**Hand-over after the visit to the university's micromanipulation laboratory**

They cut chromosomes under a microscope. Their fine stage works, but nothing carries it to the specimen and sets its angle. They want a six-axis positioner to hold it above an optical table. Two other laboratories have asked for the same, so expect about two a year, each built to order.

What it must do:
- Move the fine stage through 50 mm in x, y and z while level, and turn it 10° about any one axis at the middle of that reach.
- Carry 2 kg at 20 mm/s.
- Settle with no more than 1 µm of steady-state error at the tool.
- Hold its place when power fails or the stop button is pressed.

What it must fit:
- The table has M6 threads on a 25 mm grid. Everything, cables included, stays within 1.1 × 1.1 m and 1.1 m high.
- The fine stage hangs from sixteen M4 screws at 25 mm pitch and two 4 mm dowels 110 mm apart, round a 20 mm opening.
- The specimen holder needs 120 mm free under that face at every level position. The front and left stay open for the microscope and the operator.
- Their cabinet has six 200 V servo channels of 100 W, 24 V for brakes, and 18 switch inputs.
- No more than 70 kg, for their lifting table.

It stands in a clean, dry room and runs most of the working day. People work beside it, so moving parts should leave fingers the 25 mm of ISO 13854.

We have our usual small machine shop with sheet-metal work, printing and assembly benches. Foundries, moulders, welders, platers, board makers and motion-component dealers are a call away.

---

**What the tool asks of six drives**

A level move needs 50 mm from each direction. A 10° turn needs two supports in one direction to move apart. With supports 136 mm apart, the difference is 136 × sin 10° = 23.6 mm, or 11.8 mm each way. One 50 mm stroke serves both.

The vertical drives carry the platform, the payload and the parts that hang on the platform. I estimate 103 N on the harder-worked one, to be measured. The other severe case is a collision, when one drive pushes a leg sideways at its end.

**Three pairs at right angles**

A stack of six axes is the obvious rival. A 100 W motor with brake and encoder weighs about 0.68 kg, so the lowest axis would carry five of them: 3.4 kg, more than the payload, with moving cables. A hexapod keeps its motors low, but its sloping legs all work in every straight move.

I choose three pairs of fixed drives, along x, y and z. Each drive pushes through two crossed free slides on a ball joint, and so fixes one coordinate of that ball. Equal motion of a pair shifts the platform; unequal motion turns it. The pairs stand to the right, behind and above, which leaves the front and left open.

**A screw fine enough, and a limit on its push**

A 10 mm lead with 10,000 counts a turn gives 1 µm a count, the whole error allowance. A 12 × 4 ground ball screw gives 0.4 µm. At 20 mm/s it turns at 300 rpm, against the motor's 3,000.

The motor's 0.32 N m would give 0.32 × 2π × 0.9 / 0.004 = 452 N, and its peak of 0.95 N m 1,343 N. The ball joint is rated at 720 N. A backlash-free safety coupling therefore lets go at 0.15 N m, which is 212 N. The drive's own limit is 0.125 N m, about 140 N after drag.

Two 708 angular-contact bearings hold the screw at the motor end; a 608 floats at the other. The nut floats in its saddle until both bearings are in, so it settles on the screw's axis. A ball screw runs back under load: 103 N asks about 0.07 N m, so every motor has a spring-applied brake. The coupling between brake and screw holds twice that.

**Legs that slide freely but do not tip**

At 10° the right-hand balls, 172 mm to the right of the platform's centre, swing 172 × sin 10° = 30 mm sideways. The first slide has 45.3 mm each way and the second 53.3 mm. Both use size 12 rails with long carriages; each drive runs on a size 15 rail.

With 212 N sideways at the ball:

- second carriage: 212 × 0.085 = 18 N m of 36
- first carriage: 212 × 0.118 = 25 N m of 36
- drive's guide: 212 × 0.265 = 56 N m of 100

The push rod is 12 mm thick, with two 12 mm webs beside its slot. Pushed away from its saddle, it bends most at the first two screws, 258 mm from the ball. Their holes leave a section modulus of 360 mm³: 212 × 258 / 360 = 152 MPa, against about 275 for 6061-T6. The narrowest joint is the rod's end, where two M4 screws resist tipping over half the rod's thickness: 212 × 132 / 6 / 2 = 2.3 kN each. A class 8.8 M4, fully tightened, clamps with about 4 kN; class and torque have to be set before release.

These are one drive's figures. A horizontal pair moving together can press a leg with 280 N at the drives' own limits: 33 N m on the first carriage, of its 36. That counts on the drag: without it they press with 353 N, or 42 N m, which is too much. The horizontal drives' limit must therefore come down to 0.1 N m, which keeps to 33 N m even with no drag. The vertical pair, pressing down, adds the weight it carries, up to 206 N. That would make 57 N m, too much, so there the end switches must act first. Two couplings together would pass 424 N, or 50 N m, so the drives' limits must never be left unset.

A plain rod end with 0.01 mm of play would spend ten times the error allowance. I buy preloaded rolling ball joints instead.

**When the six strokes disagree**

Before homing, the drives can stand in mixtures that no free slide can follow. Each leg therefore carries three end switches, set 2 mm before the slides' bumpers. They return through that axis's two limit inputs, so 18 inputs still suffice. The home switch is dark over the whole outer half of the stroke, so all six drives know which way the middle lies.

**A frame that sets the pairs square**

Base, wall and arm are aluminium plates faced on both sides. The wall weighs about 3.9 kg after its two pockets are cut; in steel it would weigh 11 kg, and a frame like that breaks the 70 kg limit. A column and a 16 mm brace steady the tower. I expect its first mode near 40 Hz, to be tested.

The base's top lies 210 mm above the table on five posts. At mid-stroke the tool face is at 164 mm, and it can sink 25 mm further. Forks clamp the posts to the M6 grid.

The right-hand cross bars pass between brace and wall. Their ends reach 82 mm back and the base is cut away to 107 mm, which leaves 25 mm.

**No patterns, no moulds**

Two machines a year do not justify patterns or moulds. Frame, actuator and leg pieces are milled from 6061-T6, with seats and threads reached from few sides. Posts, pedestals and spacers are turned from 304 stainless; the forks are milled from it. Bearing caps and sockets are turned aluminium. Flags, nut covers and the connector panel are laser-cut and bent from 5052-H32. The switch boards are FR4.

Rails, screws, bearings, motors, couplings, ball joints, switches and connectors are bought.

**Eighteen fixed leads and six that hang**

No motor moves, so no cable chain is needed. Each axis has power, encoder and switch leads, clipped to the frame and ending at an 18-way panel behind the wall. Only a 3 mm flexible lead from each leg's switch board moves, in a hanging loop.

**Joining six legs without strain**

Frame first, then the actuators, built on the bench. Each pair of legs is joined by a bar carrying both ball studs. The vertical pair goes in first and the platform is screwed to its bar; there it floats on the free slides. The other pairs are laid on their saddles 10 mm out and slid in until their dowels enter. Each pair of dowels meets one hole and one slot, so their pitch may be a millimetre out.

In service, the screw is greased through a 4 mm hole in the nut cover. A motor comes off with two screws, once the nut cover is off and the coupling is loosened through its key hole. A vertical motor takes its brake with it, so the platform is propped first.

**Check against the request**

- 50 mm level reach: met.
- 10° about one axis at the middle: met. Full tilt at the edge of the cube is not offered.
- 2 kg: about 103 N against 140 N; to be tested.
- 20 mm/s: met, at 300 rpm.
- Most of the working day: met for the motors' torque, at most 0.125 N m against 0.32 N m rated. The life of screws, slides and hanging leads isn't shown; it must be worked out from the laboratory's daily strokes, and the greasing interval with it.
- 1 µm: missed as drawn, and still to be tested. The encoder sits on the motor and cannot see the leg grow. Some 330 mm of leg, mostly aluminium, grows about 7 µm per kelvin, so the room must be steady and the machine warm. Even so, 1 / 7 = 0.14 K spends the whole allowance: sensors must read the platform against the table and correct the drives. Which kind spans the 50 mm, and whether the cabinet can read it, has to be worked out.
- Hold without power: missed once a vertical coupling has let go. All six axes have brakes, to be tested. After a coupling lets go, its axis must be homed anew. A vertical one would also let the platform run down, past its brake and unseen by the motor's encoder, so each vertical screw needs a second spring-applied brake on its own side of the coupling, and a slip sensor in the stop circuit to close it; room for both has to be found.
- Space: met as drawn, about 0.96 m each way with cable loops and 0.955 m high.
- Mass: estimated at 58 kg; to be weighed.
- Under the tool face: met, 139 mm at the lowest level position.
- Open front and left: met.
- Table and fine stage connections: met, with forks on the 25 mm M6 grid, and in the tool plate sixteen M4 threads at 25 mm and two 4 mm dowel holes 110 mm apart, round a 20 mm opening.
- Cabinet connections: met for the drives, brakes and switches as drawn; open for the platform sensors.
- 25 mm for fingers: missed in part. The cross bars keep 25 mm from the frame, and the right-hand sockets 26 mm at full tilt. Each rod's slot ends over its saddle, which closes it from below; run on to the rod's front end, it would open another 85 × 24 mm, enough for a finger. But a finger can enter the free slides, a fingertip the 9 mm between a rod and its actuator's body, and in an odd mix of strokes the sockets pass the column at 4.7 mm. Guards must keep hands out while it runs, or halt all six drives, and still leave the front and left open for the microscope and the operator.

None of this is in the model that follows: guards, second brakes with their slip sensors, and platform sensors all hold up its release, and their mass and room come on top of the 58 kg, the 0.96 m and the 0.955 m of height.

design.py (build123d, millimetres) builds the pieces and their assembly, and ends with product, the parts list, where each made piece names the folder of its shop programs. Its other words: bodies: what moves as one, the first standing still; joins: how the copies of a body hold; joints: a tree, each at 0 in the pose drawn; stops: copies that meet at the end of a range; loops: pins that close a linkage; couples: gears, screws, belts and cables; cables: drawn only; order: each copy with the way it comes from, and how far; show: about six seconds of the product at work; stands: false if it is held, hung or bolted down; mounted: what a wall, door or bench holds; yearly: how many are made in a year; spec: the ratings, loads, sizes and flows of such a product; drives: what moves each axis; tools: tool points with their payload. Part 1 of 3:

FILE: design.py
"""Six-axis orthogonal parallel positioner (6-PPPS).

Three pairs of ball-screw actuators stand at right angles. Each pushes, through a rod and two
crossed free slides, on a ball joint of the platform, and so fixes one coordinate of that ball.
"""
import math
from collections import defaultdict

from build123d import *


UP, DOWN = Vector(0, 0, 1), Vector(0, 0, -1)
RIGHT, LEFT = Vector(1, 0, 0), Vector(-1, 0, 0)
BACK, FRONT = Vector(0, 1, 0), Vector(0, -1, 0)
ON_TOP = (Align.CENTER, Align.CENTER, Align.MIN)
BELOW = (Align.CENTER, Align.CENTER, Align.MAX)
SIDES = (-1, 1)

# ---------------------------------------------------------------- screws, pins and fits
PITCH = {3: 0.5, 4: 0.7, 5: 0.8, 6: 1, 8: 1.25}
TAP_DRILL = {3: 2.5, 4: 3.3, 5: 4.2, 6: 5, 8: 6.8}
CLEARANCE = {3: 3.4, 4: 4.5, 5: 5.5, 6: 6.6, 8: 9}
COUNTERBORE = {3: 6, 4: 7.5, 5: 9.5, 6: 11, 8: 14}
HEAD = {3: 5.5, 4: 7, 5: 8.5, 6: 10, 8: 13}  # ISO 4762
KEY = {3: 2.5, 4: 3, 5: 4, 6: 5, 8: 6}
COUNTERSINK = 2.24  # ISO 10642: head diameter over thread diameter
BRIGHT_SCREWS = ("Table screw", "Foot screw", "Rod screw", "Sensor rail screw", "Slide screw", "Neck screw", "Flange screw", "Joint bar screw",
                 "Earth stud", "Earth screw")
PLAY = 0.06  # of a part in its milled seat
SLIP = 0.04  # off a spigot's diameter
DOWEL_FIT = 0.02  # reamed under size to hold a dowel, over size to slip onto it
DOWEL_SLOT = 2  # the second dowel of a pair enters a slot so much longer than wide
LEAD_IN = 0.4
SMALL_DOWEL, SMALL_DOWEL_L = 4, 16
FRAME_DOWEL, FRAME_DOWEL_L = 6, 20
CAP_SCREWS = {  # thread and length; those of the actuators, legs and platform are set with medium thread-locker
    "Frame screw": (8, 30), "Foot screw": (8, 35), "Brace screw": (8, 25), "Rib screw": (6, 25), "Table screw": (6, 20), "Panel screw": (5, 12),
    "Guide screw": (3, 10), "Nut screw": (4, 16), "Saddle screw": (3, 20), "Bearing cap screw": (3, 10),
    "Housing screw": (4, 50), "Adapter screw": (4, 60), "Motor screw": (4, 12),
    "Sensor rail screw": (3, 16), "Mount screw": (4, 14), "Rod screw": (4, 20), "Bar screw": (4, 12), "Slide screw": (3, 8),
    "Pad screw": (3, 16), "Neck screw": (3, 8), "Socket screw": (6, 45), "Flange screw": (3, 12),
    "Joint bar screw": (4, 20), "Platform screw": (3, 10), "Earth stud": (5, 20), "Earth screw": (5, 12),
}

# ---------------------------------------------------------------- motion
STROKE = 50  # of each drive
LIMIT_MARGIN, OVERTRAVEL = 1, 2  # from the stroke's end to its limit switch, and from there to the buffer
POSE = {"X": 0, "Y": 0, "Z": -8}  # each pair's way from mid-stroke
MIDDLE = Vector(*(-POSE[axis] for axis in "XYZ"))  # the platform's shift to the middle of its reach, on which all three pairs are centred
BALL_TILT = 25
MOTOR_TORQUE, MOTOR_PEAK, SCREW_EFFICIENCY = 0.32, 0.95, 0.9
RELEASE_TORQUE = 0.15  # at which each safety coupling lets go
SPEED, PAYLOAD = 20, 2
# The controller keeps the platform in a 50 mm cube when level, and turns it 10 degrees about one axis at the cube's middle.
# Homing: each home switch is dark over the whole outer half of the stroke, so all six drives start toward the middle together.
# Homed or not, and in any mix of the six strokes, a switch halts all six 2 mm before a saddle meets its buffer or a free slide its bumper.
# Each servo drive's torque limit is 0.125 N m (140 N after drag), and a lag of 1 mm halts all six. A leg that meets a fixture then tips
# its second carriage with 12 N m of the 36 that it bears, its first with 17 of 36, and the guide's with 37 of 100.
FINGER_ROOM = 25  # ISO 13854: left between the cross bars and the frame at the strokes' ends

# ---------------------------------------------------------------- bought guides, ball screw, bearings, motor
# Miniature profile rails: the standard sections and hole patterns of sizes 15 (extra long carriage) and 12 (long carriage)
GUIDE = dict(length=175, width=15, height=10, waist=12.6, pitch=40, count=5, sink=4.5, top=16, gap=4,
             carriage_w=32, carriage_l=72, block_l=57.7, holes=(40, 25), deep=4)
SLIDE = dict(width=12, height=8, waist=10, pitch=25, count=5, sink=4.5, top=13, gap=3,
             carriage_w=27, carriage_l=45.4, block_l=32.4, holes=(20, 20), deep=3.5)
FIRST_SLIDE = dict(SLIDE, length=135)  # on the rod bar
SECOND_SLIDE = dict(SLIDE, length=151, count=6, end=5.5)  # on the cross bar; its first hole lies so far from its end that all miss the pad's screws
RAIL_HOLE = 3.5
SCREW_D, SCREW_LEAD = 12, 4
JOURNAL, STUB, STUB_L, FLOATING_END = 8, 6, 10, 10
NUT_D, NUT_L, FLANGE_D, FLANGE_T, FLANGE_FLATS, NUT_PCD = 24, 35, 40, 8, 30, 32
BEARING_D, BEARING_W, INNER_RING, OUTER_RING = 22, 7, 12.5, 12.6  # 608 and 708
CLIP_GROOVE, CLIP_GROOVE_W, CLIP_T = 7.6, 0.9, 0.8  # DIN 471
SPACER_D, SPACER_BORE, SPACER_L = 12, JOURNAL + 0.1, 3
LOCK_NUT_FLATS, LOCK_NUT_L, LOCK_THREAD_L = 14, 6.5, 9  # its locking screw is left undrawn
COUPLING_D, COUPLING_L, COUPLING_HUB, DETENT_D, DETENT_L = 20, 42, 11, 23, 9  # a ball-detent safety coupling with a bellows
CLAMP_SCREW_OFF, CLAMP_SCREW_IN = 6.5, 4  # each hub's clamp screw, from the axis and from the end
MOTOR_W, MOTOR_PILOT, MOTOR_PILOT_L, MOTOR_PCD = 40, 30, 2.5, 46  # the 40 mm servo flange
MOTOR_SHAFT, MOTOR_SHAFT_L, MOTOR_FLANGE_T = 8, 25, 5
MOTOR_CASE_L, BRAKE_L, BRAKE_D, ENCODER_L = 56, 35, 36, 25
STATOR_D, STATOR_L, MAGNET_D, DISC_D = 34, 40, 19, 28
OUTLET_OFF, OUTLET_SIDE, OUTLET_W, OUTLET_L = 26, 6.5, 11, 18
POWER_OUTLET, ENCODER_OUTLET = 34, 94  # from the motor's flange

# ---------------------------------------------------------------- actuator: x toward the motor, z up from its seat
BODY_L, BODY_W, BODY_H, BODY_WALL, FLOOR = 208, 56, 38, 4, 5
CHANNEL = BODY_W - 2 * BODY_WALL
SHOULDER_H, SHOULDER_W = 1.5, 4.5  # beside a rail
AXIS_H = 31
END_T, END_TOP = 14, 14  # end block: thickness, and height above the screw's axis
BLOCK_T, BLOCK_LIP, BLOCK_LIP_D = 18, 2, 19  # bearing block
ACCESS_D = 4.8  # a straight 3 mm driver reaches the nut's screws through the bearing block
CAP_D, CAP_T, CAP_BORE, CAP_PCD, CAP_RECESS = 34, 4, 18.5, 28, 8  # bearing cap, and the depth of its room in the housing
CLAMP_GAP = 0.6  # cap to block; a pair of bearings is 0.5 under its width at most, so the cap always clamps it
HOUSING_W, HOUSING_L, HOUSING_BORE = 38, 46, 27
NOTCH_R, NOTCH_DEEP, KEY_HOLE = 4, 5, 5.5  # round the heads of the housing's own two screws; for the coupling's key
ADAPTER_W, ADAPTER_T, ADAPTER_SPIGOT, ADAPTER_BORE, ADAPTER_SINK = 42, 8, 1.5, DETENT_D + 1, 4.5
HOUSING_BOLT = 15.5
BLOCK_X = BODY_L - BLOCK_T
BEARING_X = BLOCK_X + BLOCK_LIP
FLOATING_X = END_T - 4  # the screw's shoulder at its floating end
LOCK_X = BEARING_X + 2 * BEARING_W + SPACER_L
STUB_X = LOCK_X + LOCK_NUT_L + 1
CAP_X = BODY_L + CLAMP_GAP
CAP_SPIGOT = CAP_X - BEARING_X - 2 * BEARING_W
CAP_BOLTS = [p.position for p in PolarLocations(CAP_PCD / 2, 4)]
HOUSING_X = BODY_L
ADAPTER_X = HOUSING_X + HOUSING_L
MOTOR_X = ADAPTER_X + ADAPTER_T
GUIDE_X = (END_T + BLOCK_X) / 2
SADDLE_L, SADDLE_W, SADDLE_TOP, LUG_L, LUG_DROP, SADDLE_BORE = 98, 46, 16, 30, 15, 14
SADDLE_SEAT = FLOOR + GUIDE["top"] - AXIS_H
SADDLE_SINK, NUT_FLOAT = 9.5, 0.5
RUN_OUT = 12  # between a seat's shoulders and the face that ends it
CARRIAGE_X = -LUG_L - 0.5 - GUIDE["carriage_l"] / 2  # from the nut's flange
SADDLE_X = GUIDE_X + (SADDLE_L - FLANGE_T) / 2  # the nut's flange at mid-stroke
BUFFER_D, BUFFER_STUD, BUFFER_Y = 9, 6, 18
BUFFER_L = SADDLE_X - SADDLE_L - END_T - STROKE / 2 - LIMIT_MARGIN - OVERTRAVEL
BLOCK_SCREW_Y, SIDE_SCREW_DROP = 8, 6.5
BODY_MOUNTS = [(x, s * 20, FLOOR) for x in (30, BODY_L - 30) for s in SIDES]
BLOCK_MIDDLES = (END_T / 2, BODY_L - BLOCK_T / 2)
BLOCK_SCREWS = [(x, s * BLOCK_SCREW_Y, 0) for x in BLOCK_MIDDLES for s in SIDES]
SIDE_SCREWS = {s: [(x, s * BODY_W / 2, AXIS_H - SIDE_SCREW_DROP) for x in BLOCK_MIDDLES] for s in SIDES}  # lead the blocks' thrust into the walls
NUT_BOLT = NUT_PCD / 2 * math.sin(math.radians(45))
MOTOR_BOLT = MOTOR_PCD / 2 * math.sin(math.radians(45))
NUT_BOLTS = [(0, a * NUT_BOLT, b * NUT_BOLT) for a in SIDES for b in SIDES]

# ---------------------------------------------------------------- limit and home switches
SENSOR_RAIL_L, SENSOR_RAIL_W, SENSOR_RAIL_H, SENSOR_RAIL_Z = 200, 16, 14, 3
SENSOR_RAIL_SCREWS, SENSOR_RAIL_SINK = (-70, 70), 4
RELIEF_W, RELIEF_DEEP = 7, 3  # under the board's solder joints
FLAG_T, FLAG_BEND, FLAG_TIP = 2, 2, 23  # the last is its tip's height above the seat
FLAG_W = STROKE / 2 + LIMIT_MARGIN + OVERTRAVEL + 2  # covers the home switch from mid-stroke to past the outer buffer
SWITCH_L, SWITCH_W, SWITCH_H, SWITCH_SLOT, SWITCH_SLOT_DEEP = 6, 13, 11, 5, 8
SWITCH_PINS, SWITCH_PIN_HOLE = (2.54, 10), 0.8
BOARD_FROM, BOARD_TO, BOARD_W, BOARD_T = -77, 54, 16, 1.6
BOARD_SCREWS, BOARD_HOLE = (-36, 36), 3.2
HEADER_X, HEADER_PITCH, HEADER_WAYS, HEADER_PIN_HOLE = 47, 2, 5, 0.75  # JST PH, side entry
HEADER_BACK, HEADER_L, HEADER_ENDS, HEADER_H, HEADER_PLUG_L = 1.4, 7.6, 3.9, 4.8, 8
SLIDE_HEADER_X, SLIDE_WAYS = -70, 3  # where the lead from the leg's slide board comes in
SLIDE_HEADER = Pos(SLIDE_HEADER_X) * Rot(Z=180)
SENSOR_Y = (BODY_W + SENSOR_RAIL_W) / 2
BOARD_Z = SENSOR_RAIL_Z + SENSOR_RAIL_H

# ---------------------------------------------------------------- push rod and free slides
ROD_L, ROD_W, ROD_T, ROD_SLOT, ROD_SLOT_R, ROD_END, ROD_CORNER = 200, 48, 12, 24, 6, 17, 4
ROD_BOLT_X, ROD_BOLT_Y = (-10, -28, -56, -74), 18
ROD_BOLTS = [(x, s * ROD_BOLT_Y, 0) for s in SIDES for x in ROD_BOLT_X]
TONGUES = ((-81, -74), (-41, -ROD_END))  # from and to; they stand on the saddle in the rod's slot, and clear its front end while the rod is laid on
ROD_Z = AXIS_H + SADDLE_TOP
FLAG_DROP = ROD_Z + ROD_T - FLAG_TIP
FLAG_BOLT_X = ROD_BOLT_X[2:]
FLAG_X = sum(FLAG_BOLT_X) / 2
FLAG_HOLES = [(x - FLAG_X, ROD_BOLT_Y, 0) for x in FLAG_BOLT_X]
FLAG_HOME = SADDLE_X + FLAG_X - BODY_L / 2  # the flag's middle at mid-stroke, from the sensor rail's middle
LIMIT_AT = (STROKE + FLAG_W) / 2 + LIMIT_MARGIN
SWITCH_AT = [FLAG_HOME + x for x in (-LIMIT_AT, FLAG_W / 2, LIMIT_AT)]  # forward limit, home, reverse limit
LEG_H = ROD_Z + ROD_T / 2  # of the leg's line of thrust above the actuator's seat
BAR_W, HORN_T, HORN_H = 18, 4, 12
BUMPER_W, BUMPER_H, BUMPER_T = 16, 10, 2  # on each horn


def horn_gap(slide):
    return slide["length"] + 2 * BUMPER_T + 1


def travel_of(slide):
    """From the rail's middle to either bumper."""
    return (horn_gap(slide) - slide["carriage_l"]) / 2 - BUMPER_T


ROD_BAR_L, CROSS_BAR_L = (horn_gap(slide) + 2 * HORN_T for slide in (FIRST_SLIDE, SECOND_SLIDE))
BAR_OFFSET = 5  # from a rod bar's middle to its rod; a pair's two bars end 2 mm apart
CRANK = 7  # the first carriage runs so much farther out than its ball, and so in the middle of its rail
ROD_BAR_T, ROD_BAR_SINK, CROSS_BAR_T, CROSS_BAR_SINK = 9, 4.5, 7, 7
PAD_L, PAD_H, PAD_RUN, PAD_R = 34, 20, 18, 8
PAD_W = BAR_W + 2 * CRANK
SEAT = 1  # depth of a locating seat
BAR_SCREW = SLIDE["pitch"] / 2
BAR_SCREWS = [(BAR_OFFSET + s * BAR_SCREW, 0, 0) for s in SIDES]
PAD_SCREWS = [(a * SLIDE["holes"][1] / 2, CRANK + b * SLIDE["holes"][0] / 2, 0) for a in SIDES for b in SIDES]
NECK_PLATE_L, NECK_PLATE_W, NECK_PLATE_T, NECK_D, NECK_H = 30, 32, 5, 16, 13

# ---------------------------------------------------------------- nut cover: on the rod's end, and sliding over the bearing block
COVER_T, COVER_BEND, COVER_PLAY, COVER_LAP, COVER_CORNER = 2, 2, 1.5, 6, 3
COVER_W, COVER_TONGUE_W = BODY_W, ROD_SLOT
COVER_FROM, COVER_HOOD = 1 - ROD_END, 0.5  # where the tongue and the hood begin, from the rod's end
GREASE_HOLE, GREASE_AT = 4, (30, 0, 0)  # over the ball screw; too small for a finger
COVER_TO = BLOCK_X - SADDLE_X + STROKE / 2 + LIMIT_MARGIN + OVERTRAVEL + COVER_LAP
COVER_DROP = ROD_Z + ROD_T - BODY_H - COVER_PLAY
COVER_SCREWS = [(-ROD_END / 2, s * 6, 0) for s in SIDES]
BLOCK_TOP = ROD_Z + ROD_T - COVER_PLAY - AXIS_H  # the bearing block fills the cover's open end

# ---------------------------------------------------------------- end switches of the free slides
# One board under each cross bar: x along the bar, y toward the pair's middle. A vane on the neck works the two switches at its ends, and a fin
# on the rod bar's inner horn the middle one. A tilt only draws a pair's balls together, so no first slide nears its outer end before the other its inner.
VANE_L, VANE_T, VANE_Y, VANE_DROP = 12, 2, 21, 15
FIN_W, FIN_H = 3, 7
END_SWITCH_X = travel_of(SECOND_SLIDE) - OVERTRAVEL + VANE_L / 2
MIDDLE_SWITCH_Y = SLIDE["carriage_l"] / 2 + BUMPER_T + OVERTRAVEL - CRANK
SLIDE_SWITCHES = [*[Pos(s * END_SWITCH_X, VANE_Y) * Rot(Y=180) for s in SIDES], Pos(0, MIDDLE_SWITCH_Y, BOARD_T) * Rot(Z=90)]
SLIDE_BOARD_L, SLIDE_BOARD_Y, WAIST_L, WAIST_Y, BOARD_R = 123, (-1, 28), 62, (BAR_W / 2 + 0.5, MIDDLE_SWITCH_Y + SWITCH_L / 2), 1
SLIDE_BOARD_SCREW, SLIDE_SOCKET_Y = (1.5 * SLIDE["pitch"], 4), 22
SLIDE_BOARD_SCREWS = [(s * SLIDE_BOARD_SCREW[0], SLIDE_BOARD_SCREW[1], 0) for s in SIDES]
SLIDE_BOARD_AT = Pos(Z=-CROSS_BAR_T) * Rot(X=180)  # on the cross bar
SLIDE_CLIP = dict(d=3, width=8, band=1, screw=7, end=11, hole=3.2)  # P-clip at each end of the board's lead
SLIDE_CLIP_SCREW = (96, 5)  # on the sensor rail
SLIDE_SOCKETS = {s: Pos(s * (SLIDE_BOARD_SCREW[0] + SLIDE_CLIP["screw"]), SLIDE_SOCKET_Y) * Rot(Z=-90) for s in SIDES}  # either end can lie toward the frame

# ---------------------------------------------------------------- ball joint: z from the ball's centre toward the platform
# A bought rolling spherical joint: its ball runs on a preloaded cage of small balls, with under 0.02 N m of friction
BALL_D, BALL_PLAY = 19, 0.1  # the cage is left undrawn
RACE_D, RACE_L, RACE_FLANGE_D, RACE_FLANGE_T, RACE_PCD = 30, 16, 42, 5, 36
STEM_D, STEM_END, STUD_FLATS, STUD_FLATS_L, STUD_L = 7, 12, 11, 7, 22  # to its shoulder
STUD_PILOT, STUD_THREAD, STUD_END, STUD_NUT_FLATS, STUD_NUT_H = 8, 6, 38, 10, 5.2
RACE_BOLTS = [p.position for p in PolarLocations(RACE_PCD / 2, 4, 45)]
SOCKET_W, SOCKET_ROUND, SOCKET_HEAD, SOCKET_SHANK, SOCKET_END, SHANK_CHAMFER = 42, 54, 32, 32, 67, 2
SOCKET_BORE_L = RACE_L + 0.5
SOCKET_SCREW_SEAT, PILOT = 30, 2
NECK_A = SOCKET_END - PILOT + NECK_H  # from the ball out to the second carriage's top
CROSS_BAR_A = NECK_A + SLIDE["top"]  # to the second rail's seat
ROD_BAR_A = CROSS_BAR_A + PAD_H + SLIDE["top"]  # to the first rail's seat
ROD_A = ROD_BAR_A + ROD_BAR_T - SEAT  # to the rod's end

# ---------------------------------------------------------------- platform
PLATFORM_Z, PLATFORM_L, PLATFORM_W, PLATFORM_H = 232, 156, 126, 152
LID_T, SIDE_T, SPINE_H, SPINE_W = 7, 8, 18, 40
SIDE_H, END_W = PLATFORM_H - 2 * LID_T, PLATFORM_W - 2 * SIDE_T
LID_SINK, SIDE_SINK, PANE_R = 3.2, 5.2, 5
LID_SCREW_X, LID_SCREW_Y, CORNER_SCREW_Z = 55, 35, 30
LID_SCREWS = ([(a * LID_SCREW_X, b * (PLATFORM_W - SIDE_T) / 2, 0) for a in SIDES for b in SIDES]
              + [(a * (PLATFORM_L - SIDE_T) / 2, b * LID_SCREW_Y, 0) for a in SIDES for b in SIDES])
CORNER_SCREWS = [(a * (PLATFORM_L - SIDE_T) / 2, b * CORNER_SCREW_Z, 0) for a in SIDES for b in SIDES]
FRONT_PANES = [[(-62, -38), (-14, -38), (40, 16), (-62, 16)], [(-28, 32), (42, 32), (42, 54), (-28, 54)]]
LEFT_PANES = [[(2, -42), (40, -42), (40, 14), (-38, 14)], [(-38, 30), (40, 30), (40, 54), (-38, 54)]]
REAR_PANES = [[(-62, -56), (62, -56), (62, -4), (-62, -4)]]
RIGHT_PANES = [[(s * 24, -56), (s * 42, -56), (s * 42, 56), (s * 24, 56)][::s] for s in SIDES]
TOOL_PITCH, TOOL_COUNT, TOOL_OPENING, TOOL_DOWEL_X = 25, 4, 20, 55
BALL_SPACING, STANDOFF, Y_BALL_RISE = 136, 76, 22
JOINT_BAR_W, JOINT_BAR_T, BOSS_D, STUD_GRIP, BOSS_BORE = 36, 12, 26, 8, 17
BOSS_H = STANDOFF - STUD_L
BACK_OFF = 10  # a pair of legs is laid on its saddles so far out, and slid in until its bar's dowels are home
JOINT_BAR_SCREWS = [(a * 30, b * 12, 0) for a in SIDES for b in SIDES]
JOINT_BAR_DOWELS = [(s * 15, 0, 0) for s in SIDES]

# ---------------------------------------------------------------- the three pairs: way out to the motors, way up from their seats, the joint bar's place
# bars: the long ends of the rod bars point inward (-1) or outward (1)
PAIRS = {
    "X": dict(out=RIGHT, up=FRONT, spacing=160, bars=-1, sensors=1, bar=Vector(PLATFORM_L / 2 + SPINE_H, 0, PLATFORM_Z)),
    "Y": dict(out=BACK, up=UP, spacing=160, bars=-1, sensors=1, bar=Vector(0, PLATFORM_W / 2, PLATFORM_Z + Y_BALL_RISE)),
    "Z": dict(out=UP, up=LEFT, spacing=140, bars=1, sensors=-1, bar=Vector(0, 0, PLATFORM_Z + PLATFORM_H / 2)),
}
LEGS = {"X1": 1, "X2": -1, "Y1": 1, "Y2": -1, "Z1": -1, "Z2": 1}  # each leg's side of its pair


def seat_of(leg):
    """The plane on which a leg's actuator sits: x toward its motor, z away from the frame."""
    pair = PAIRS[leg[0]]
    across = pair["up"].cross(pair["out"])
    start = STANDOFF + ROD_A + ROD_L - SADDLE_X
    origin = pair["bar"] + MIDDLE + pair["out"] * start + across * (LEGS[leg] * pair["spacing"] / 2) - pair["up"] * LEG_H
    return Plane(origin, x_dir=pair["out"], z_dir=pair["up"])


def ball_of(leg):
    pair = PAIRS[leg[0]]
    return pair["bar"] + pair["out"] * STANDOFF + pair["up"].cross(pair["out"]) * (LEGS[leg] * BALL_SPACING / 2)


def mounts_of(pair):
    """Where a pair's actuators are screwed to the frame."""
    return [seat_of(leg).from_local_coords((x, y, 0)) for leg in LEGS if leg[0] == pair for x, y, _ in BODY_MOUNTS]


# ---------------------------------------------------------------- frame
POST_D, FOOT_D, FOOT_T, PEDESTAL_H, POST_STUD, POST_TOMMY, TOMMY_DOWN, POST_CHAMFER = 25, 32, 5, 34, 14, 5, 16, 0.8
POST_SOCKET = POST_STUD + 3  # depth of the thread that takes the pedestal's stud
BASE_T, PAIR_PLATE_T, WALL_T, FRAME_SINK = 20, 20, 25, 9
DECK = seat_of("Y1").origin.Z + SEAT  # the base's top
POST_L = DECK - BASE_T - PEDESTAL_H  # the five of a machine are faced to one length, within 0.02
POSTS = [(-25, 390, 0), (250, 390, 0), (270, 120, 0), (525, 90, 0), (250, 790, 0)]
FORK_W, FORK_T, FORK_FROM, FORK_TO, FORK_SLOT = 38, 10, -8, 66, (30, 56)
FORK_HEEL, FORK_RELIEF = 7, 1
FORK_SCREWS = [(25, 390, 0), (200, 390, 0), (300, 90, 0), (575, 90, 0), (300, 790, 0)]  # one to each post, on the table's 25 mm M6 grid
WASHER_T = 1.6  # ISO 7089 M6
TABLE = UP * (CAP_SCREWS["Table screw"][1] - FORK_T - WASHER_T)  # heights count from the table's top; the forks' screws reach so far into it
WALL_Y = LEG_H - SEAT + PAIR_PLATE_T
WALL_MID = WALL_Y + WALL_T / 2
WALL_X, WALL_L, WALL_TOP = 320, 275, 486
WALL_POCKETS, WALL_POCKET_Z, WALL_POCKET = (395, 520), 378, (100, 150, 15)
COLUMN_X, COLUMN_T, COLUMN_W, COLUMN_TOP = 165, 20, 43, 595
SET_BACK = 5  # column and brace stand behind the wall's face, clear of the right pair's sockets at their slides' ends
COLUMN_Y = WALL_Y + SET_BACK
ARM_TOP, ARM_UNDER, ARM_LAND, ARM_SLOPE, ARM_FOOT_END, ARM_FOOT_H, ARM_FILLET = 764, 603, 70, 50, 452, 18, 8
GUSSET_TIP, GUSSET_LAND, GUSSET_END = 400, 5, 230
RIB_L, RIB_W, RIB_T, RIB_LAND, RIB_Z = 150, 85, 16, 15, (625, 695)
RIB_SINK, RIB_ARM_SINK = 7, 12
BRACKET_X, BRACKET_T, BRACKET_Y, BRACKET_L, BRACKET_H = 150, 16, 515, 295, 178
BRACKET_TOP_L, BRACKET_BULGE, BRACKET_R = 205, (266, 95), 12
CABLE_HOLE, CABLE_HOLE_Y, CABLE_HOLE_Z = 32, 575, 234
BRACE_X, BRACE_T, BRACE_L, BRACE_H, BRACE_TOP_L, BRACE_LAND = COLUMN_X + COLUMN_T, 16, 328, 178, 225, 20  # stays the column against nodding
BASE_FRONT, BASE_R = WALL_Y + 1, 12
RELIEF_X, RELIEF_Y = (BRACE_X + BRACE_T, WALL_X), CROSS_BAR_L / 2 + FINGER_ROOM  # the right pair's cross bars pass here
BASE_RELIEF = [(RELIEF_X[0], BASE_FRONT + SET_BACK), (RELIEF_X[0], RELIEF_Y), (RELIEF_X[1], RELIEF_Y), (RELIEF_X[1], BASE_FRONT)]
BASE_OUTLINE = [(COLUMN_X - 5, BASE_FRONT + SET_BACK), *BASE_RELIEF, (WALL_X + WALL_L + 5, BASE_FRONT), (WALL_X + WALL_L + 5, 310), (280, 630), (280, 815),
                (140, 815), (140, 520), (-114, 520), (-114, 345), (COLUMN_X - 5, 345)]
BASE_WINDOWS = [[(275, 170), (455, 170), (455, 350), (275, 530)], [(-36, 425), (36, 425), (36, 490), (-36, 490)],
                [(212, 170), (248, 170), (248, 340), (212, 340)], [(195, 610), (245, 610), (245, 750), (195, 750)]]
WALL_SCREWS = [(x, WALL_MID, DECK) for x in (345, 420, 490, 570)]
WALL_DOWELS = [(x, WALL_MID, DECK) for x in (380, 548)]
COLUMN_SCREWS = [(COLUMN_X + COLUMN_T / 2, COLUMN_Y + y, DECK) for y in (12, 32)]
BRACKET_SCREWS = [(BRACKET_X + BRACKET_T / 2, y, DECK) for y in (540, 660, 775)]
BRACKET_DOWELS = [(BRACKET_X + BRACKET_T / 2, y, DECK) for y in (620, 740)]
BRACE_SCREWS = [(BRACE_X + BRACE_T / 2, y, DECK) for y in (135, 255, 375)]
BRACE_COLUMN_SCREWS = [(BRACE_X, COLUMN_Y + COLUMN_W / 2, z) for z in (255, 310, 365)]
FOOT_SCREWS = [(x, WALL_MID, WALL_TOP) for x in (378, 408, 438)]
FOOT_DOWELS = [(340, WALL_MID, WALL_TOP)]
GUSSET_SCREWS = [(COLUMN_X + COLUMN_T, WALL_MID + SET_BACK / 2, z) for z in (470, 520, 570)]
X_PLATE_SCREWS = [(x, WALL_Y, z) for x in (395, 545) for z in (238, 275)]
X_PLATE_DOWELS = [(x, WALL_Y, 256) for x in (430, 510)]
Z_PLATE_SCREWS = [(WALL_Y, WALL_MID, z) for z in (635, 685, 735)]
Z_PLATE_DOWELS = [(WALL_Y, WALL_MID, z) for z in (660, 710)]
RIB_PLATE_SCREWS = [(WALL_Y, s * 25, z) for z in RIB_Z for s in SIDES]
RIB_ARM_SCREWS = [(x, WALL_Y, z) for z in RIB_Z for x in (114, 140)]
BASE_AT = Vector(0, 0, DECK)
WALL_AT = Vector(WALL_X, WALL_Y, DECK)
COLUMN_AT = Vector(COLUMN_X, COLUMN_Y, DECK)
ARM_AT = Vector(WALL_Y, WALL_Y, WALL_TOP)
BRACE_AT = Vector(BRACE_X, COLUMN_Y, DECK)
BRACKET_AT = Vector(BRACKET_X, BRACKET_Y, DECK)
X_PLATE_AT = (seat_of("X1").origin + seat_of("X2").origin) / 2
Z_PLATE_AT = (seat_of("Z1").origin + seat_of("Z2").origin) / 2
Z_PLATE_TOP = Z_PLATE_AT.Z + BODY_L

# ---------------------------------------------------------------- connector panel, plugs, earth and cable clips
PANEL_X, PANEL_Y, PANEL_W, PANEL_H, PANEL_FOOT, PANEL_T, PANEL_R = 510, 210, 212, 106, 36, 3, 3
PANEL_PITCH, PANEL_ROWS, PANEL_HOLE, PANEL_CORNER = 30, (86, 30, 58), 16.2, 5  # rows for power, encoder and switches
PANEL_COLUMNS = dict(zip(("X2", "X1", "Z1", "Z2", "Y1", "Y2"), (PANEL_PITCH * (k - 2.5) for k in range(6))))
PANEL_SCREWS = [(-24, y, 0) for y in (-75, 0, 75)]
PANEL_AT = Vector(PANEL_X, PANEL_Y, DECK)
BULKHEAD_D, BULKHEAD_FLATS, BULKHEAD_COLLAR, BULKHEAD_L, BULKHEAD_NUT = 16, 19, 10, 12, 3  # M12 x 1 plugs in an M16 x 1.5 body
PLUG_THREAD, PLUG_REACH, PLUG_D, PLUG_L = 12, 8, 15, 38
EARTH_STUD = (0, -97, 72)  # in the panel; the cabinet's earth lead joins it
EARTH_SCREW = (410, PANEL_Y + EARTH_STUD[1], DECK)  # in the base
EARTH_WASHER_D, EARTH_WASHER_T, EARTH_NUT_FLATS, EARTH_NUT_H = 10, 0.6, 8, 4.7  # DIN 6798 A and ISO 4032, M5
LUG_HOLE, LUG_W, LUG_T, LUG_END, LUG_TUBE, LUG_BORE, LUG_BARREL = 5.3, 8.5, 1.7, 15.75, 4.8, 3.1, 7  # ring terminal for 4 mm2
# P-clips: bundle, width, band, from the bundle to the screw and to the legs' end, screw hole
BUNDLE_CLIP = dict(d=13, width=12, band=1.4, screw=14.5, end=20.5, hole=5.3)
LEAD_CLIP = dict(d=4, width=10, band=1.2, screw=10, end=15, hole=4.4)
LEAD_CLIP_X = 88  # on the sensor rail, where it takes the pull off the board's plug
INLINE_D, INLINE_L, INLINE_NUT_L = 14, 44, 10  # a mated pair of in-line connectors
TIE_W, TIE_T, TIE_HEAD = 4.8, 1.2, (5, 7.5, 6)
# Each bundle's clips: what carries it, its screw, the way that face looks, and the way from the screw to the cables
ACROSS_BRACE = (BACK + RIGHT).normalized()
CLIPS = {
    "X1": [("Wall", (WALL_X + WALL_L, WALL_MID, 338), RIGHT, UP)],
    "X2": [("Base", (586, 108, DECK - BASE_T), DOWN, RIGHT)],
    "Y1": [("Base", (354, 540, DECK), UP, -ACROSS_BRACE), ("Base", (504, 390, DECK), UP, -ACROSS_BRACE)],
    "Y2": [("Base", (300, 526, DECK), UP, ACROSS_BRACE), ("Base", (450, 376, DECK), UP, ACROSS_BRACE)],
    "Z1": [("Z plate", (WALL_Y - PAIR_PLATE_T / 2, -14, Z_PLATE_TOP), UP, FRONT), ("Wall", (530, WALL_MID, WALL_TOP), UP, FRONT)],
    "Z2": [("Z plate", (WALL_Y - PAIR_PLATE_T / 2, 89, Z_PLATE_TOP), UP, BACK), ("Wall", (570, WALL_MID, WALL_TOP), UP, BACK)],
}


# ================================================================ features
def moved(points, by):
    return [Vector(p) + by for p in points]


def facing(points, way):
    """A place at each point, its z pointing that way."""
    return [Plane(Vector(p), z_dir=way).location for p in points]


def bore(points, face, d, depth, lead=0):
    """Round holes into a face that looks that way, with a lead-in chamfer."""
    with Locations(*facing(points, face)):
        Cylinder(d / 2, depth, align=BELOW, mode=Mode.SUBTRACT)
        if lead:
            Cone(d / 2, d / 2 + lead, lead, align=BELOW, mode=Mode.SUBTRACT)


def tapped(points, face, m, depth, through=False):
    """Tapped holes; blind ones are drilled three pitches deeper."""
    bore(points, face, m, depth)
    if not through:
        bore(points, face, TAP_DRILL[m], depth + math.ceil(3 * PITCH[m]))


def counterbored(points, face, m, length, sink):
    bore(points, face, CLEARANCE[m], length)
    bore(points, face, COUNTERBORE[m], sink)


def countersunk(points, face, m, length):
    bore(points, face, CLEARANCE[m], length, (COUNTERSINK * m - CLEARANCE[m]) / 2)


def dowelled(points, face, d, depth, tight, through=False):
    """Reamed holes; blind ones are drilled deeper for the reamer's lead."""
    bore(points, face, d - DOWEL_FIT if tight else d + DOWEL_FIT, depth, LEAD_IN)
    if not through:
        bore(points, face, d - (0.2 if tight else 0.1), depth + 2)


def dowel_seats(points, face, d, depth, through=False):
    """Takes a pair of dowels in a reamed hole and a slot that points at it, so that their pitch may be a millimetre out."""
    hole, slot = map(Vector, points)
    dowelled([hole], face, d, depth, tight=False, through=through)
    with BuildSketch(Plane(slot, slot - hole, face)) as outline:
        SlotCenterToCenter(DOWEL_SLOT, d + SLIP)
    extrude(outline.sketch, amount=depth, dir=-face, mode=Mode.SUBTRACT)


def clip_holes(piece, origin):
    for holder, at, face, _ in (clip for clips in CLIPS.values() for clip in clips):
        if holder == piece:
            tapped(moved([at], -origin), face, 5, 11)


def block(x, y, z, mode=Mode.ADD):
    """A box between two x, two y and two z."""
    with Locations((sum(x) / 2, sum(y) / 2, sum(z) / 2)):
        Box(abs(x[1] - x[0]), abs(y[1] - y[0]), abs(z[1] - z[0]), mode=mode)


def span(size):
    return -size / 2, size / 2


def spigot(z, d, length, lead=LEAD_IN):
    """A round spigot on the z axis from that level, with a lead-in at its free end."""
    way = UP if length > 0 else DOWN
    with Locations(*facing([(0, 0, z)], way)):
        Cylinder(d / 2, abs(length) - lead, align=ON_TOP)
        with Locations((0, 0, abs(length) - lead)):
            Cone(d / 2, d / 2 - lead, lead, align=ON_TOP)


def rounded(corners, radius, plane=Plane.XY):
    """A polygon with all its corners rounded."""
    with BuildSketch(plane) as outline:
        Polygon(*corners, align=None)
        fillet(outline.vertices(), radius)
    return outline.sketch


def turned(profile):
    """The half section of a round piece, as (radius, z)."""
    with BuildSketch(Plane.XZ) as section:
        Polygon(*profile, align=None)
    return section.sketch


def ring(outer, inner, z0, z1):
    return turned([(inner / 2, z0), (outer / 2, z0), (outer / 2, z1), (inner / 2, z1)])


def rail_holes(rail, z=0):
    first = rail["end"] - rail["length"] / 2 if "end" in rail else -rail["pitch"] * (rail["count"] - 1) / 2
    return [(first + rail["pitch"] * k, 0, z) for k in range(rail["count"])]


def carriage_holes(rail, z=0):
    return [(a * rail["holes"][0] / 2, b * rail["holes"][1] / 2, z) for a in SIDES for b in SIDES]


def diagonal(half, slope, z):
    return [(s * half, s * slope * half, z) for s in SIDES]


# ================================================================ frame
def threaded_stud(z):
    """The profile of a post's M8 stud with its relief, from the shoulder at z to the axis."""
    return [(3.1, z), (3.1, z + 2.5), (4, z + 2.5), (4, z + POST_STUD - 0.9), (3.1, z + POST_STUD), (0, z + POST_STUD)]


def make_pedestal():
    r, c = POST_D / 2, POST_CHAMFER
    with BuildPart() as pedestal:
        revolve(turned([(0, 0), (FOOT_D / 2, 0), (FOOT_D / 2, FOOT_T), (r, FOOT_T), (r, PEDESTAL_H - c), (r - c, PEDESTAL_H),
                        *threaded_stud(PEDESTAL_H)]), axis=Axis.Z)
        bore([(0, r, PEDESTAL_H - TOMMY_DOWN)], BACK, POST_TOMMY, POST_D)
    return pedestal.part


def make_post():
    r, c = POST_D / 2, POST_CHAMFER
    with BuildPart() as post:
        revolve(turned([(0, 0), (r - c, 0), (r, c), (r, POST_L - c), (r - c, POST_L), *threaded_stud(POST_L)]), axis=Axis.Z)
        tapped([(0, 0, 0)], DOWN, 8, POST_SOCKET)
        bore([(0, r, POST_L - TOMMY_DOWN)], BACK, POST_TOMMY, POST_D)
    return post.part


def make_fork():
    mouth, recess = POST_D + 0.4, FOOT_D + 0.6
    with BuildPart() as fork:
        with BuildSketch():
            with Locations(((FORK_FROM + FORK_TO) / 2, 0)):
                Rectangle(FORK_TO - FORK_FROM, FORK_W)
            fillet(vertices().group_by(Axis.X)[-1], FORK_W / 2 - 4)
            SlotCenterPoint((FORK_FROM, 0), (0, 0), mouth, mode=Mode.SUBTRACT)
            SlotCenterPoint((sum(FORK_SLOT) / 2, 0), (FORK_SLOT[1], 0), CLEARANCE[6], mode=Mode.SUBTRACT)
        extrude(amount=FORK_T)
        block((FORK_FROM, FORK_TO - FORK_HEEL), span(FORK_W), (0, FORK_RELIEF), Mode.SUBTRACT)  # only the heel stands on the table
        with BuildSketch():  # bears on the pedestal's foot
            SlotCenterPoint((FORK_FROM, 0), (0, 0), recess)
        extrude(amount=FOOT_T, mode=Mode.SUBTRACT)
    return fork.part


def base_outline():
    with BuildSketch() as outline:
        add(rounded(BASE_OUTLINE, BASE_R))
        for window in BASE_WINDOWS:
            add(rounded(window, BASE_R), mode=Mode.SUBTRACT)
    return outline.sketch


def make_base():
    """Base, wall and arm set the three pairs square: each is faced on both sides from thicker plate."""
    with BuildPart() as base:
        extrude(base_outline(), amount=BASE_T, dir=DOWN)
        for leg in ("Y1", "Y2"):  # the left pair's seats
            x, y, _ = seat_of(leg).origin
            block((x - (BODY_W + PLAY) / 2, x + (BODY_W + PLAY) / 2), (y, y + BODY_L), (-SEAT, 0), Mode.SUBTRACT)
        tapped(moved(mounts_of("Y"), -BASE_AT), UP, 4, 11)
        tapped([(x, y, -BASE_T) for x, y, _ in POSTS], DOWN, 8, BASE_T, through=True)
        counterbored(moved(WALL_SCREWS + COLUMN_SCREWS + BRACE_SCREWS + BRACKET_SCREWS, DOWN * BASE_T - BASE_AT), DOWN, 8, BASE_T, FRAME_SINK)
        for pair in (WALL_DOWELS, BRACKET_DOWELS):
            dowel_seats(moved(pair, -BASE_AT), UP, FRAME_DOWEL, FRAME_DOWEL_L / 2 + 1)
        tapped(moved(PANEL_SCREWS, PANEL_AT - BASE_AT) + moved([EARTH_SCREW], -BASE_AT), UP, 5, 11)
        clip_holes("Base", BASE_AT)
    return base.part


def make_wall():
    with BuildPart() as wall:
        block((0, WALL_L), (0, WALL_T), (0, WALL_TOP - DECK))
        with BuildSketch(Plane.XZ.offset(-WALL_T)):
            with Locations(*[(x - WALL_X, WALL_POCKET_Z - DECK) for x in WALL_POCKETS]):
                RectangleRounded(*WALL_POCKET[:2], BASE_R)
        extrude(amount=WALL_POCKET[2], mode=Mode.SUBTRACT)
        tapped(moved(WALL_SCREWS, -WALL_AT), DOWN, 8, 22)
        dowelled(moved(WALL_DOWELS, -WALL_AT), DOWN, FRAME_DOWEL, FRAME_DOWEL_L / 2, tight=True)
        tapped(moved(FOOT_SCREWS, -WALL_AT), UP, 8, 20)
        dowelled(moved(FOOT_DOWELS, -WALL_AT), UP, FRAME_DOWEL, FRAME_DOWEL_L / 2, tight=True)
        clip_holes("Wall", WALL_AT)
        tapped(moved(X_PLATE_SCREWS, -WALL_AT), FRONT, 8, WALL_T, through=True)
        dowelled(moved(X_PLATE_DOWELS, -WALL_AT), FRONT, FRAME_DOWEL, FRAME_DOWEL_L / 2, tight=True)
    return wall.part


def make_column():
    with BuildPart() as column:
        block((0, COLUMN_T), (0, COLUMN_W), (0, COLUMN_TOP - DECK))
        tapped(moved(COLUMN_SCREWS, -COLUMN_AT), DOWN, 8, 22)
        counterbored(moved(GUSSET_SCREWS + BRACE_COLUMN_SCREWS, LEFT * COLUMN_T - COLUMN_AT), LEFT, 8, COLUMN_T, FRAME_SINK)
    return column.part


def make_brace():
    with BuildPart() as brace:
        with BuildSketch(Plane.YZ):
            Polygon((0, 0), (BRACE_L, 0), (BRACE_L, BRACE_LAND), (BRACE_TOP_L, BRACE_H), (0, BRACE_H), align=None)
            fillet(vertices().filter_by(lambda v: v.X > 0 and v.Y > 0), BRACKET_R)
        extrude(amount=BRACE_T, dir=RIGHT)
        tapped(moved(BRACE_SCREWS, -BRACE_AT), DOWN, 8, 22)
        tapped(moved(BRACE_COLUMN_SCREWS, -BRACE_AT), LEFT, 8, BRACE_T, through=True)
    return brace.part


def make_arm():
    heel, knee = COLUMN_X + COLUMN_T, WALL_TOP + ARM_FOOT_H
    slope_end = WALL_Y + ARM_LAND + (ARM_TOP - knee) / math.tan(math.radians(ARM_SLOPE))
    corners = [(WALL_Y, ARM_UNDER), (heel, ARM_UNDER), (heel, GUSSET_TIP), (heel + GUSSET_LAND, GUSSET_TIP), (GUSSET_END, WALL_TOP),
               (ARM_FOOT_END, WALL_TOP), (ARM_FOOT_END, knee), (slope_end, knee), (WALL_Y + ARM_LAND, ARM_TOP), (WALL_Y, ARM_TOP)]
    corners = [(x - ARM_AT.X, z - ARM_AT.Z) for x, z in corners]
    with BuildPart() as arm:
        with BuildSketch(Plane.XZ):
            Polygon(*corners, align=None)
            fillet([vertices().sort_by_distance(corners[k])[0] for k in (1, 4, 7, 8)], ARM_FILLET)
        extrude(amount=-WALL_T)
        bore(moved(FOOT_SCREWS, UP * ARM_FOOT_H - ARM_AT), UP, CLEARANCE[8], ARM_FOOT_H)
        dowelled(moved(FOOT_DOWELS, -ARM_AT), DOWN, FRAME_DOWEL, FRAME_DOWEL_L / 2 + 1, tight=False)
        tapped(moved(GUSSET_SCREWS + Z_PLATE_SCREWS, -ARM_AT), LEFT, 8, 23)
        dowelled(moved(Z_PLATE_DOWELS, -ARM_AT), LEFT, FRAME_DOWEL, FRAME_DOWEL_L / 2, tight=True)
        counterbored(moved(RIB_ARM_SCREWS, BACK * WALL_T - ARM_AT), BACK, 6, WALL_T, RIB_ARM_SINK)
    return arm.part


def make_rib():
    corner = Vector(WALL_Y, WALL_Y, RIB_Z[0])
    with BuildPart() as rib:
        with BuildSketch():
            Polygon((0, 0), (0, -RIB_L), (RIB_LAND, -RIB_L), (RIB_W, -RIB_LAND), (RIB_W, 0), align=None)
        extrude(amount=RIB_T / 2, both=True)
        tapped(moved(RIB_PLATE_SCREWS[:2], -corner), LEFT, 6, 14)
        tapped(moved(RIB_ARM_SCREWS[:2], -corner), BACK, 6, 14)
    return rib.part


def make_side_bracket():
    with BuildPart() as bracket:
        with BuildSketch(Plane.YZ):
            with BuildLine():
                Polyline((BRACKET_TOP_L, BRACKET_H), (0, BRACKET_H), (0, 0), (BRACKET_L, 0))
                ThreePointArc((BRACKET_L, 0), BRACKET_BULGE, (BRACKET_TOP_L, BRACKET_H))
            make_face()
            fillet(vertices().group_by(Axis.Y)[-1], BRACKET_R)
        extrude(amount=BRACKET_T, dir=RIGHT)
        for x, face in ((0, LEFT), (BRACKET_T, RIGHT)):
            bore([(x, CABLE_HOLE_Y - BRACKET_Y, CABLE_HOLE_Z - DECK)], face, CABLE_HOLE, BRACKET_T, 1)
        tapped(moved(BRACKET_SCREWS, -BRACKET_AT), DOWN, 8, 22)
        dowelled(moved(BRACKET_DOWELS, -BRACKET_AT), DOWN, FRAME_DOWEL, FRAME_DOWEL_L / 2, tight=True)
    return bracket.part


def make_x_plate():
    """The right pair sits against the two shoulders of the raised middle."""
    spacing, back = PAIRS["X"]["spacing"], PAIR_PLATE_T - SEAT
    with BuildPart() as plate:
        block((0, BODY_L), (0, back), span(spacing + BODY_W))
        block((0, BODY_L), (-SEAT, 0), span(spacing - BODY_W - PLAY))
        tapped(moved(mounts_of("X"), -X_PLATE_AT), FRONT, 4, 11)
        counterbored(moved(X_PLATE_SCREWS, FRONT * PAIR_PLATE_T - X_PLATE_AT), FRONT, 8, PAIR_PLATE_T, FRAME_SINK)
        dowel_seats(moved(X_PLATE_DOWELS, -X_PLATE_AT), BACK, FRAME_DOWEL, FRAME_DOWEL_L / 2 + 1)
    return plate.part


def make_z_plate():
    spacing, back = PAIRS["Z"]["spacing"], PAIR_PLATE_T - SEAT
    with BuildPart() as plate:
        block((0, back), span(spacing + BODY_W), (0, BODY_L))
        block((-SEAT, 0), span(spacing - BODY_W - PLAY), (0, BODY_L))
        tapped(moved(mounts_of("Z"), -Z_PLATE_AT), LEFT, 4, 11)
        counterbored(moved(Z_PLATE_SCREWS, LEFT * back - Z_PLATE_AT), LEFT, 8, back, FRAME_SINK)
        counterbored(moved(RIB_PLATE_SCREWS, LEFT * PAIR_PLATE_T - Z_PLATE_AT), LEFT, 6, PAIR_PLATE_T, RIB_SINK)
        dowel_seats(moved(Z_PLATE_DOWELS, -Z_PLATE_AT), RIGHT, FRAME_DOWEL, FRAME_DOWEL_L / 2 + 1)
        clip_holes("Z plate", Z_PLATE_AT)
    return plate.part

def make_panel():
    with BuildPart() as panel:
        with BuildSketch(Plane.XZ):
            Polygon((-PANEL_FOOT, 0), (0, 0), (0, PANEL_H), (-PANEL_T, PANEL_H), (-PANEL_T, PANEL_T), (-PANEL_FOOT, PANEL_T), align=None)
            fillet(vertices().sort_by_distance((-PANEL_T, PANEL_T))[0], PANEL_R)
            fillet(vertices().sort_by_distance((0, 0))[0], PANEL_R + PANEL_T)
        extrude(amount=PANEL_W / 2, both=True)
        fillet(panel.edges().filter_by(Axis.X).group_by(Axis.Z)[-1] + panel.edges().filter_by(Axis.Z).group_by(Axis.X)[0], PANEL_CORNER)
        bore([(0, y, z) for y in PANEL_COLUMNS.values() for z in PANEL_ROWS], RIGHT, PANEL_HOLE, PANEL_T)
        bore([EARTH_STUD], RIGHT, CLEARANCE[5], PANEL_T)
        bore(PANEL_SCREWS, DOWN, CLEARANCE[5], PANEL_T)
    return panel.part


# ================================================================ actuator
def make_body():
    seat = (GUIDE["width"] + PLAY) / 2
    with BuildPart() as body:
        block((0, BODY_L), span(BODY_W), (0, BODY_H))
        block((0, BODY_L), span(CHANNEL), (FLOOR, BODY_H), Mode.SUBTRACT)
        for s in SIDES:  # these locate the rail between them and a block at each end
            block((END_T, BLOCK_X), (s * seat, s * (seat + SHOULDER_W)), (FLOOR, FLOOR + SHOULDER_H))
        tapped(moved(rail_holes(GUIDE, FLOOR), RIGHT * GUIDE_X), UP, 3, FLOOR, through=True)
        bore(BODY_MOUNTS, UP, CLEARANCE[4], FLOOR)
        countersunk(BLOCK_SCREWS, DOWN, 4, FLOOR)
        for s in SIDES:  # the sensor rail goes on either side
            countersunk(SIDE_SCREWS[s], BACK * s, 4, BODY_WALL)
            holes = [(BODY_L / 2 + x, s * BODY_W / 2, SENSOR_RAIL_Z + SENSOR_RAIL_H / 2) for x in SENSOR_RAIL_SCREWS]
            tapped(holes, BACK * s, 3, BODY_WALL, through=True)
    return body.part


def screw_block(thickness, top):
    """A block that stands in the body's channel, about the screw's axis (z)."""
    with BuildSketch() as outline:
        with Locations((0, FLOOR - AXIS_H)):
            Rectangle(CHANNEL - PLAY, top + AXIS_H - FLOOR, align=(Align.CENTER, Align.MIN))
        chamfer(outline.vertices().group_by(Axis.Y)[0], LEAD_IN)
        chamfer(outline.vertices().group_by(Axis.Y)[-1], 3)
    extrude(outline.sketch, amount=thickness)
    tapped([(s * BLOCK_SCREW_Y, FLOOR - AXIS_H, thickness / 2) for s in SIDES], FRONT, 4, 8.5)
    for s in SIDES:
        tapped([(s * (CHANNEL - PLAY) / 2, -SIDE_SCREW_DROP, thickness / 2)], RIGHT * s, 4, 7.5)


def make_end_block():
    with BuildPart() as end:
        screw_block(END_T, END_TOP)
        bore([(0, 0, 0)], DOWN, BEARING_D, END_T, LEAD_IN)  # H7: the 608 floats in it
        tapped([(BUFFER_Y, 0, END_T)], UP, 4, BUFFER_STUD + 2)
    return end.part


def make_bearing_block():
    with BuildPart() as fixed:
        screw_block(BLOCK_T, BLOCK_TOP)
        bore([(0, 0, BLOCK_T)], UP, BEARING_D, BLOCK_T - BLOCK_LIP, LEAD_IN)  # H7 for two 708 bearings
        bore([(0, 0, BLOCK_T)], UP, BLOCK_LIP_D, BLOCK_T)
        bore([(y, z, BLOCK_T) for _, y, z in NUT_BOLTS], UP, ACCESS_D, BLOCK_T)
        tapped(moved(CAP_BOLTS, UP * BLOCK_T), UP, 3, 6.5)
        tapped([p for s in SIDES for p in diagonal(HOUSING_BOLT, s, BLOCK_T)], UP, 4, 12)
        tapped([(BUFFER_Y, 0, 0)], DOWN, 4, BUFFER_STUD + 2)
    return fixed.part


def make_bearing_cap():
    """Its spigot clamps the bearings' outer rings, its screws set crosswise to 0.6 N m; its rim centres the housing."""
    with BuildPart() as cap:
        spigot(0, CAP_D - SLIP, CAP_T)
        spigot(0, BEARING_D - SLIP, -CAP_SPIGOT)
        bore([(0, 0, CAP_T)], UP, CAP_BORE, CAP_T + CAP_SPIGOT)
        bore(CAP_BOLTS, DOWN, CLEARANCE[3], CAP_T)
    return cap.part


def make_housing():
    """Sits face to face on the bearing block under four screws at 2.5 N m: two of its own, and two that hold the adapter as well."""
    with BuildPart() as housing:
        with BuildSketch():
            Rectangle(HOUSING_W, HOUSING_W)
            chamfer(vertices(), 2)
        extrude(amount=HOUSING_L)
        bore([(0, 0, 0)], DOWN, CAP_D, CAP_RECESS, LEAD_IN)  # H7 for the cap's rim
        bore([(0, 0, HOUSING_L)], UP, HOUSING_BORE, HOUSING_L, LEAD_IN)  # H7 for the adapter's spigot
        with BuildSketch(Plane.XY.offset(HOUSING_L)):
            with Locations(*diagonal(HOUSING_BOLT + NOTCH_R, 1, 0)):
                RectangleRounded(4 * NOTCH_R, 4 * NOTCH_R, NOTCH_R)
        extrude(amount=-NOTCH_DEEP, mode=Mode.SUBTRACT)
        bore([p for s in SIDES for p in diagonal(HOUSING_BOLT, s, 0)], DOWN, CLEARANCE[4], HOUSING_L)
        bore([(CLAMP_SCREW_OFF, HOUSING_W / 2, STUB_X + CLAMP_SCREW_IN - HOUSING_X)], BACK, KEY_HOLE, HOUSING_W / 2)
    return housing.part


def make_adapter():
    with BuildPart() as adapter:
        with BuildSketch():
            RectangleRounded(ADAPTER_W, ADAPTER_W, 3)
        extrude(amount=ADAPTER_T)
        spigot(0, HOUSING_BORE - SLIP, -ADAPTER_SPIGOT)
        bore([(0, 0, ADAPTER_T)], UP, MOTOR_PILOT, MOTOR_PILOT_L + 1, LEAD_IN)  # H7 for the 40 mm servo flange
        bore([(0, 0, ADAPTER_T)], UP, ADAPTER_BORE, ADAPTER_T + ADAPTER_SPIGOT)
        counterbored(diagonal(HOUSING_BOLT, -1, ADAPTER_T), UP, 4, ADAPTER_T, ADAPTER_SINK)
        tapped(diagonal(MOTOR_BOLT, 1, ADAPTER_T), UP, 4, ADAPTER_T, through=True)
    return adapter.part


def make_spacer():
    with BuildPart() as spacer:
        revolve(ring(SPACER_D, SPACER_BORE, 0, SPACER_L), axis=Axis.Z)
    return spacer.part


def make_saddle():
    """Its origin lies on the screw's axis, where the nut's flange seats."""
    with BuildPart() as saddle:
        block((-SADDLE_L, 0), span(SADDLE_W), (SADDLE_SEAT, SADDLE_TOP))
        block((-LUG_L, 0), span(SADDLE_W), (-LUG_DROP, SADDLE_SEAT))
        for s in SIDES:  # these hold the saddle square on its carriage
            block((-SADDLE_L, -LUG_L - RUN_OUT), (s * (GUIDE["carriage_w"] + PLAY) / 2, s * SADDLE_W / 2), (SADDLE_SEAT - SHOULDER_H, SADDLE_SEAT))
        bore([(0, 0, 0)], RIGHT, SADDLE_BORE, SADDLE_L)
        bore([(0, 0, 0)], RIGHT, NUT_D + NUT_FLOAT, NUT_L - FLANGE_T + 1, LEAD_IN)  # the nut floats here until both bearings are in
        tapped(NUT_BOLTS, RIGHT, 4, 10)
        counterbored(moved(carriage_holes(GUIDE, SADDLE_TOP), RIGHT * CARRIAGE_X), UP, 3, SADDLE_TOP - SADDLE_SEAT, SADDLE_SINK)
        tapped(moved(ROD_BOLTS, UP * SADDLE_TOP), UP, 4, 10)
        with BuildSketch(Plane.XY.offset(SADDLE_TOP)):  # the tongues lead the rod, and the end of its slot stops on the second
            for start, end in TONGUES:
                with Locations((start, 0)):
                    Rectangle(end - start, ROD_SLOT - PLAY, align=(Align.MIN, Align.CENTER))
            fillet(vertices().group_by(Axis.X)[-1], ROD_SLOT_R + 1)
        extrude(amount=SHOULDER_H)
    return saddle.part


def make_sensor_rail():
    with BuildPart() as rail:
        block(span(SENSOR_RAIL_L), span(SENSOR_RAIL_W), (-SENSOR_RAIL_H, 0))
        for x in [s * at for at in (*SWITCH_AT, HEADER_X, SLIDE_HEADER_X) for s in SIDES]:
            block((x - RELIEF_W / 2, x + RELIEF_W / 2), span(SENSOR_RAIL_W), (-RELIEF_DEEP, 0), Mode.SUBTRACT)
        tapped([(x, 0, 0) for x in BOARD_SCREWS], UP, 3, 6.5)
        tapped([(s * LEAD_CLIP_X, 0, 0) for s in SIDES], UP, 4, 7)  # either end can lie toward the motor
        tapped([(s * SLIDE_CLIP_SCREW[0], SLIDE_CLIP_SCREW[1], 0) for s in SIDES], UP, 3, 7)
        counterbored([(x, SENSOR_RAIL_W / 2, -SENSOR_RAIL_H / 2) for x in SENSOR_RAIL_SCREWS], BACK, 3, SENSOR_RAIL_W, SENSOR_RAIL_SINK)
    return rail.part


def switch_pins(place=Location()):
    return [(place * Pos(a * SWITCH_PINS[0] / 2, b * SWITCH_PINS[1] / 2)).position for a in SIDES for b in SIDES]


def header_pins(ways, place=Location()):
    return [(place * Pos(Y=HEADER_PITCH * (k - (ways - 1) / 2))).position for k in range(ways)]


def make_switch_board():
    with BuildPart() as board:
        block((BOARD_FROM, BOARD_TO), span(BOARD_W), (0, BOARD_T))
        bore([(x, 0, 0) for x in BOARD_SCREWS], DOWN, BOARD_HOLE, BOARD_T)
        bore([pin for x in SWITCH_AT for pin in switch_pins(Pos(x))], DOWN, SWITCH_PIN_HOLE, BOARD_T)
        bore(header_pins(HEADER_WAYS, Pos(HEADER_X)) + header_pins(SLIDE_WAYS, SLIDE_HEADER), DOWN, HEADER_PIN_HOLE, BOARD_T)
    return board.part


def make_flag():
    """Lies on the rod under two of its screws; the bent leg runs through the switches' slots."""
    out, inner = SENSOR_Y + FLAG_T / 2, ROD_SLOT / 2
    with BuildPart() as flag:
        with BuildSketch(Plane.YZ):
            Polygon((inner, 0), (out - FLAG_T, 0), (out - FLAG_T, -FLAG_DROP), (out, -FLAG_DROP), (out, FLAG_T), (inner, FLAG_T), align=None)
            fillet(vertices().sort_by_distance((out - FLAG_T, 0))[0], FLAG_BEND)
            fillet(vertices().sort_by_distance((out, FLAG_T))[0], FLAG_BEND + FLAG_T)
        extrude(amount=FLAG_W / 2, both=True)
        bore(FLAG_HOLES, DOWN, CLEARANCE[4], FLAG_T)
    return flag.part
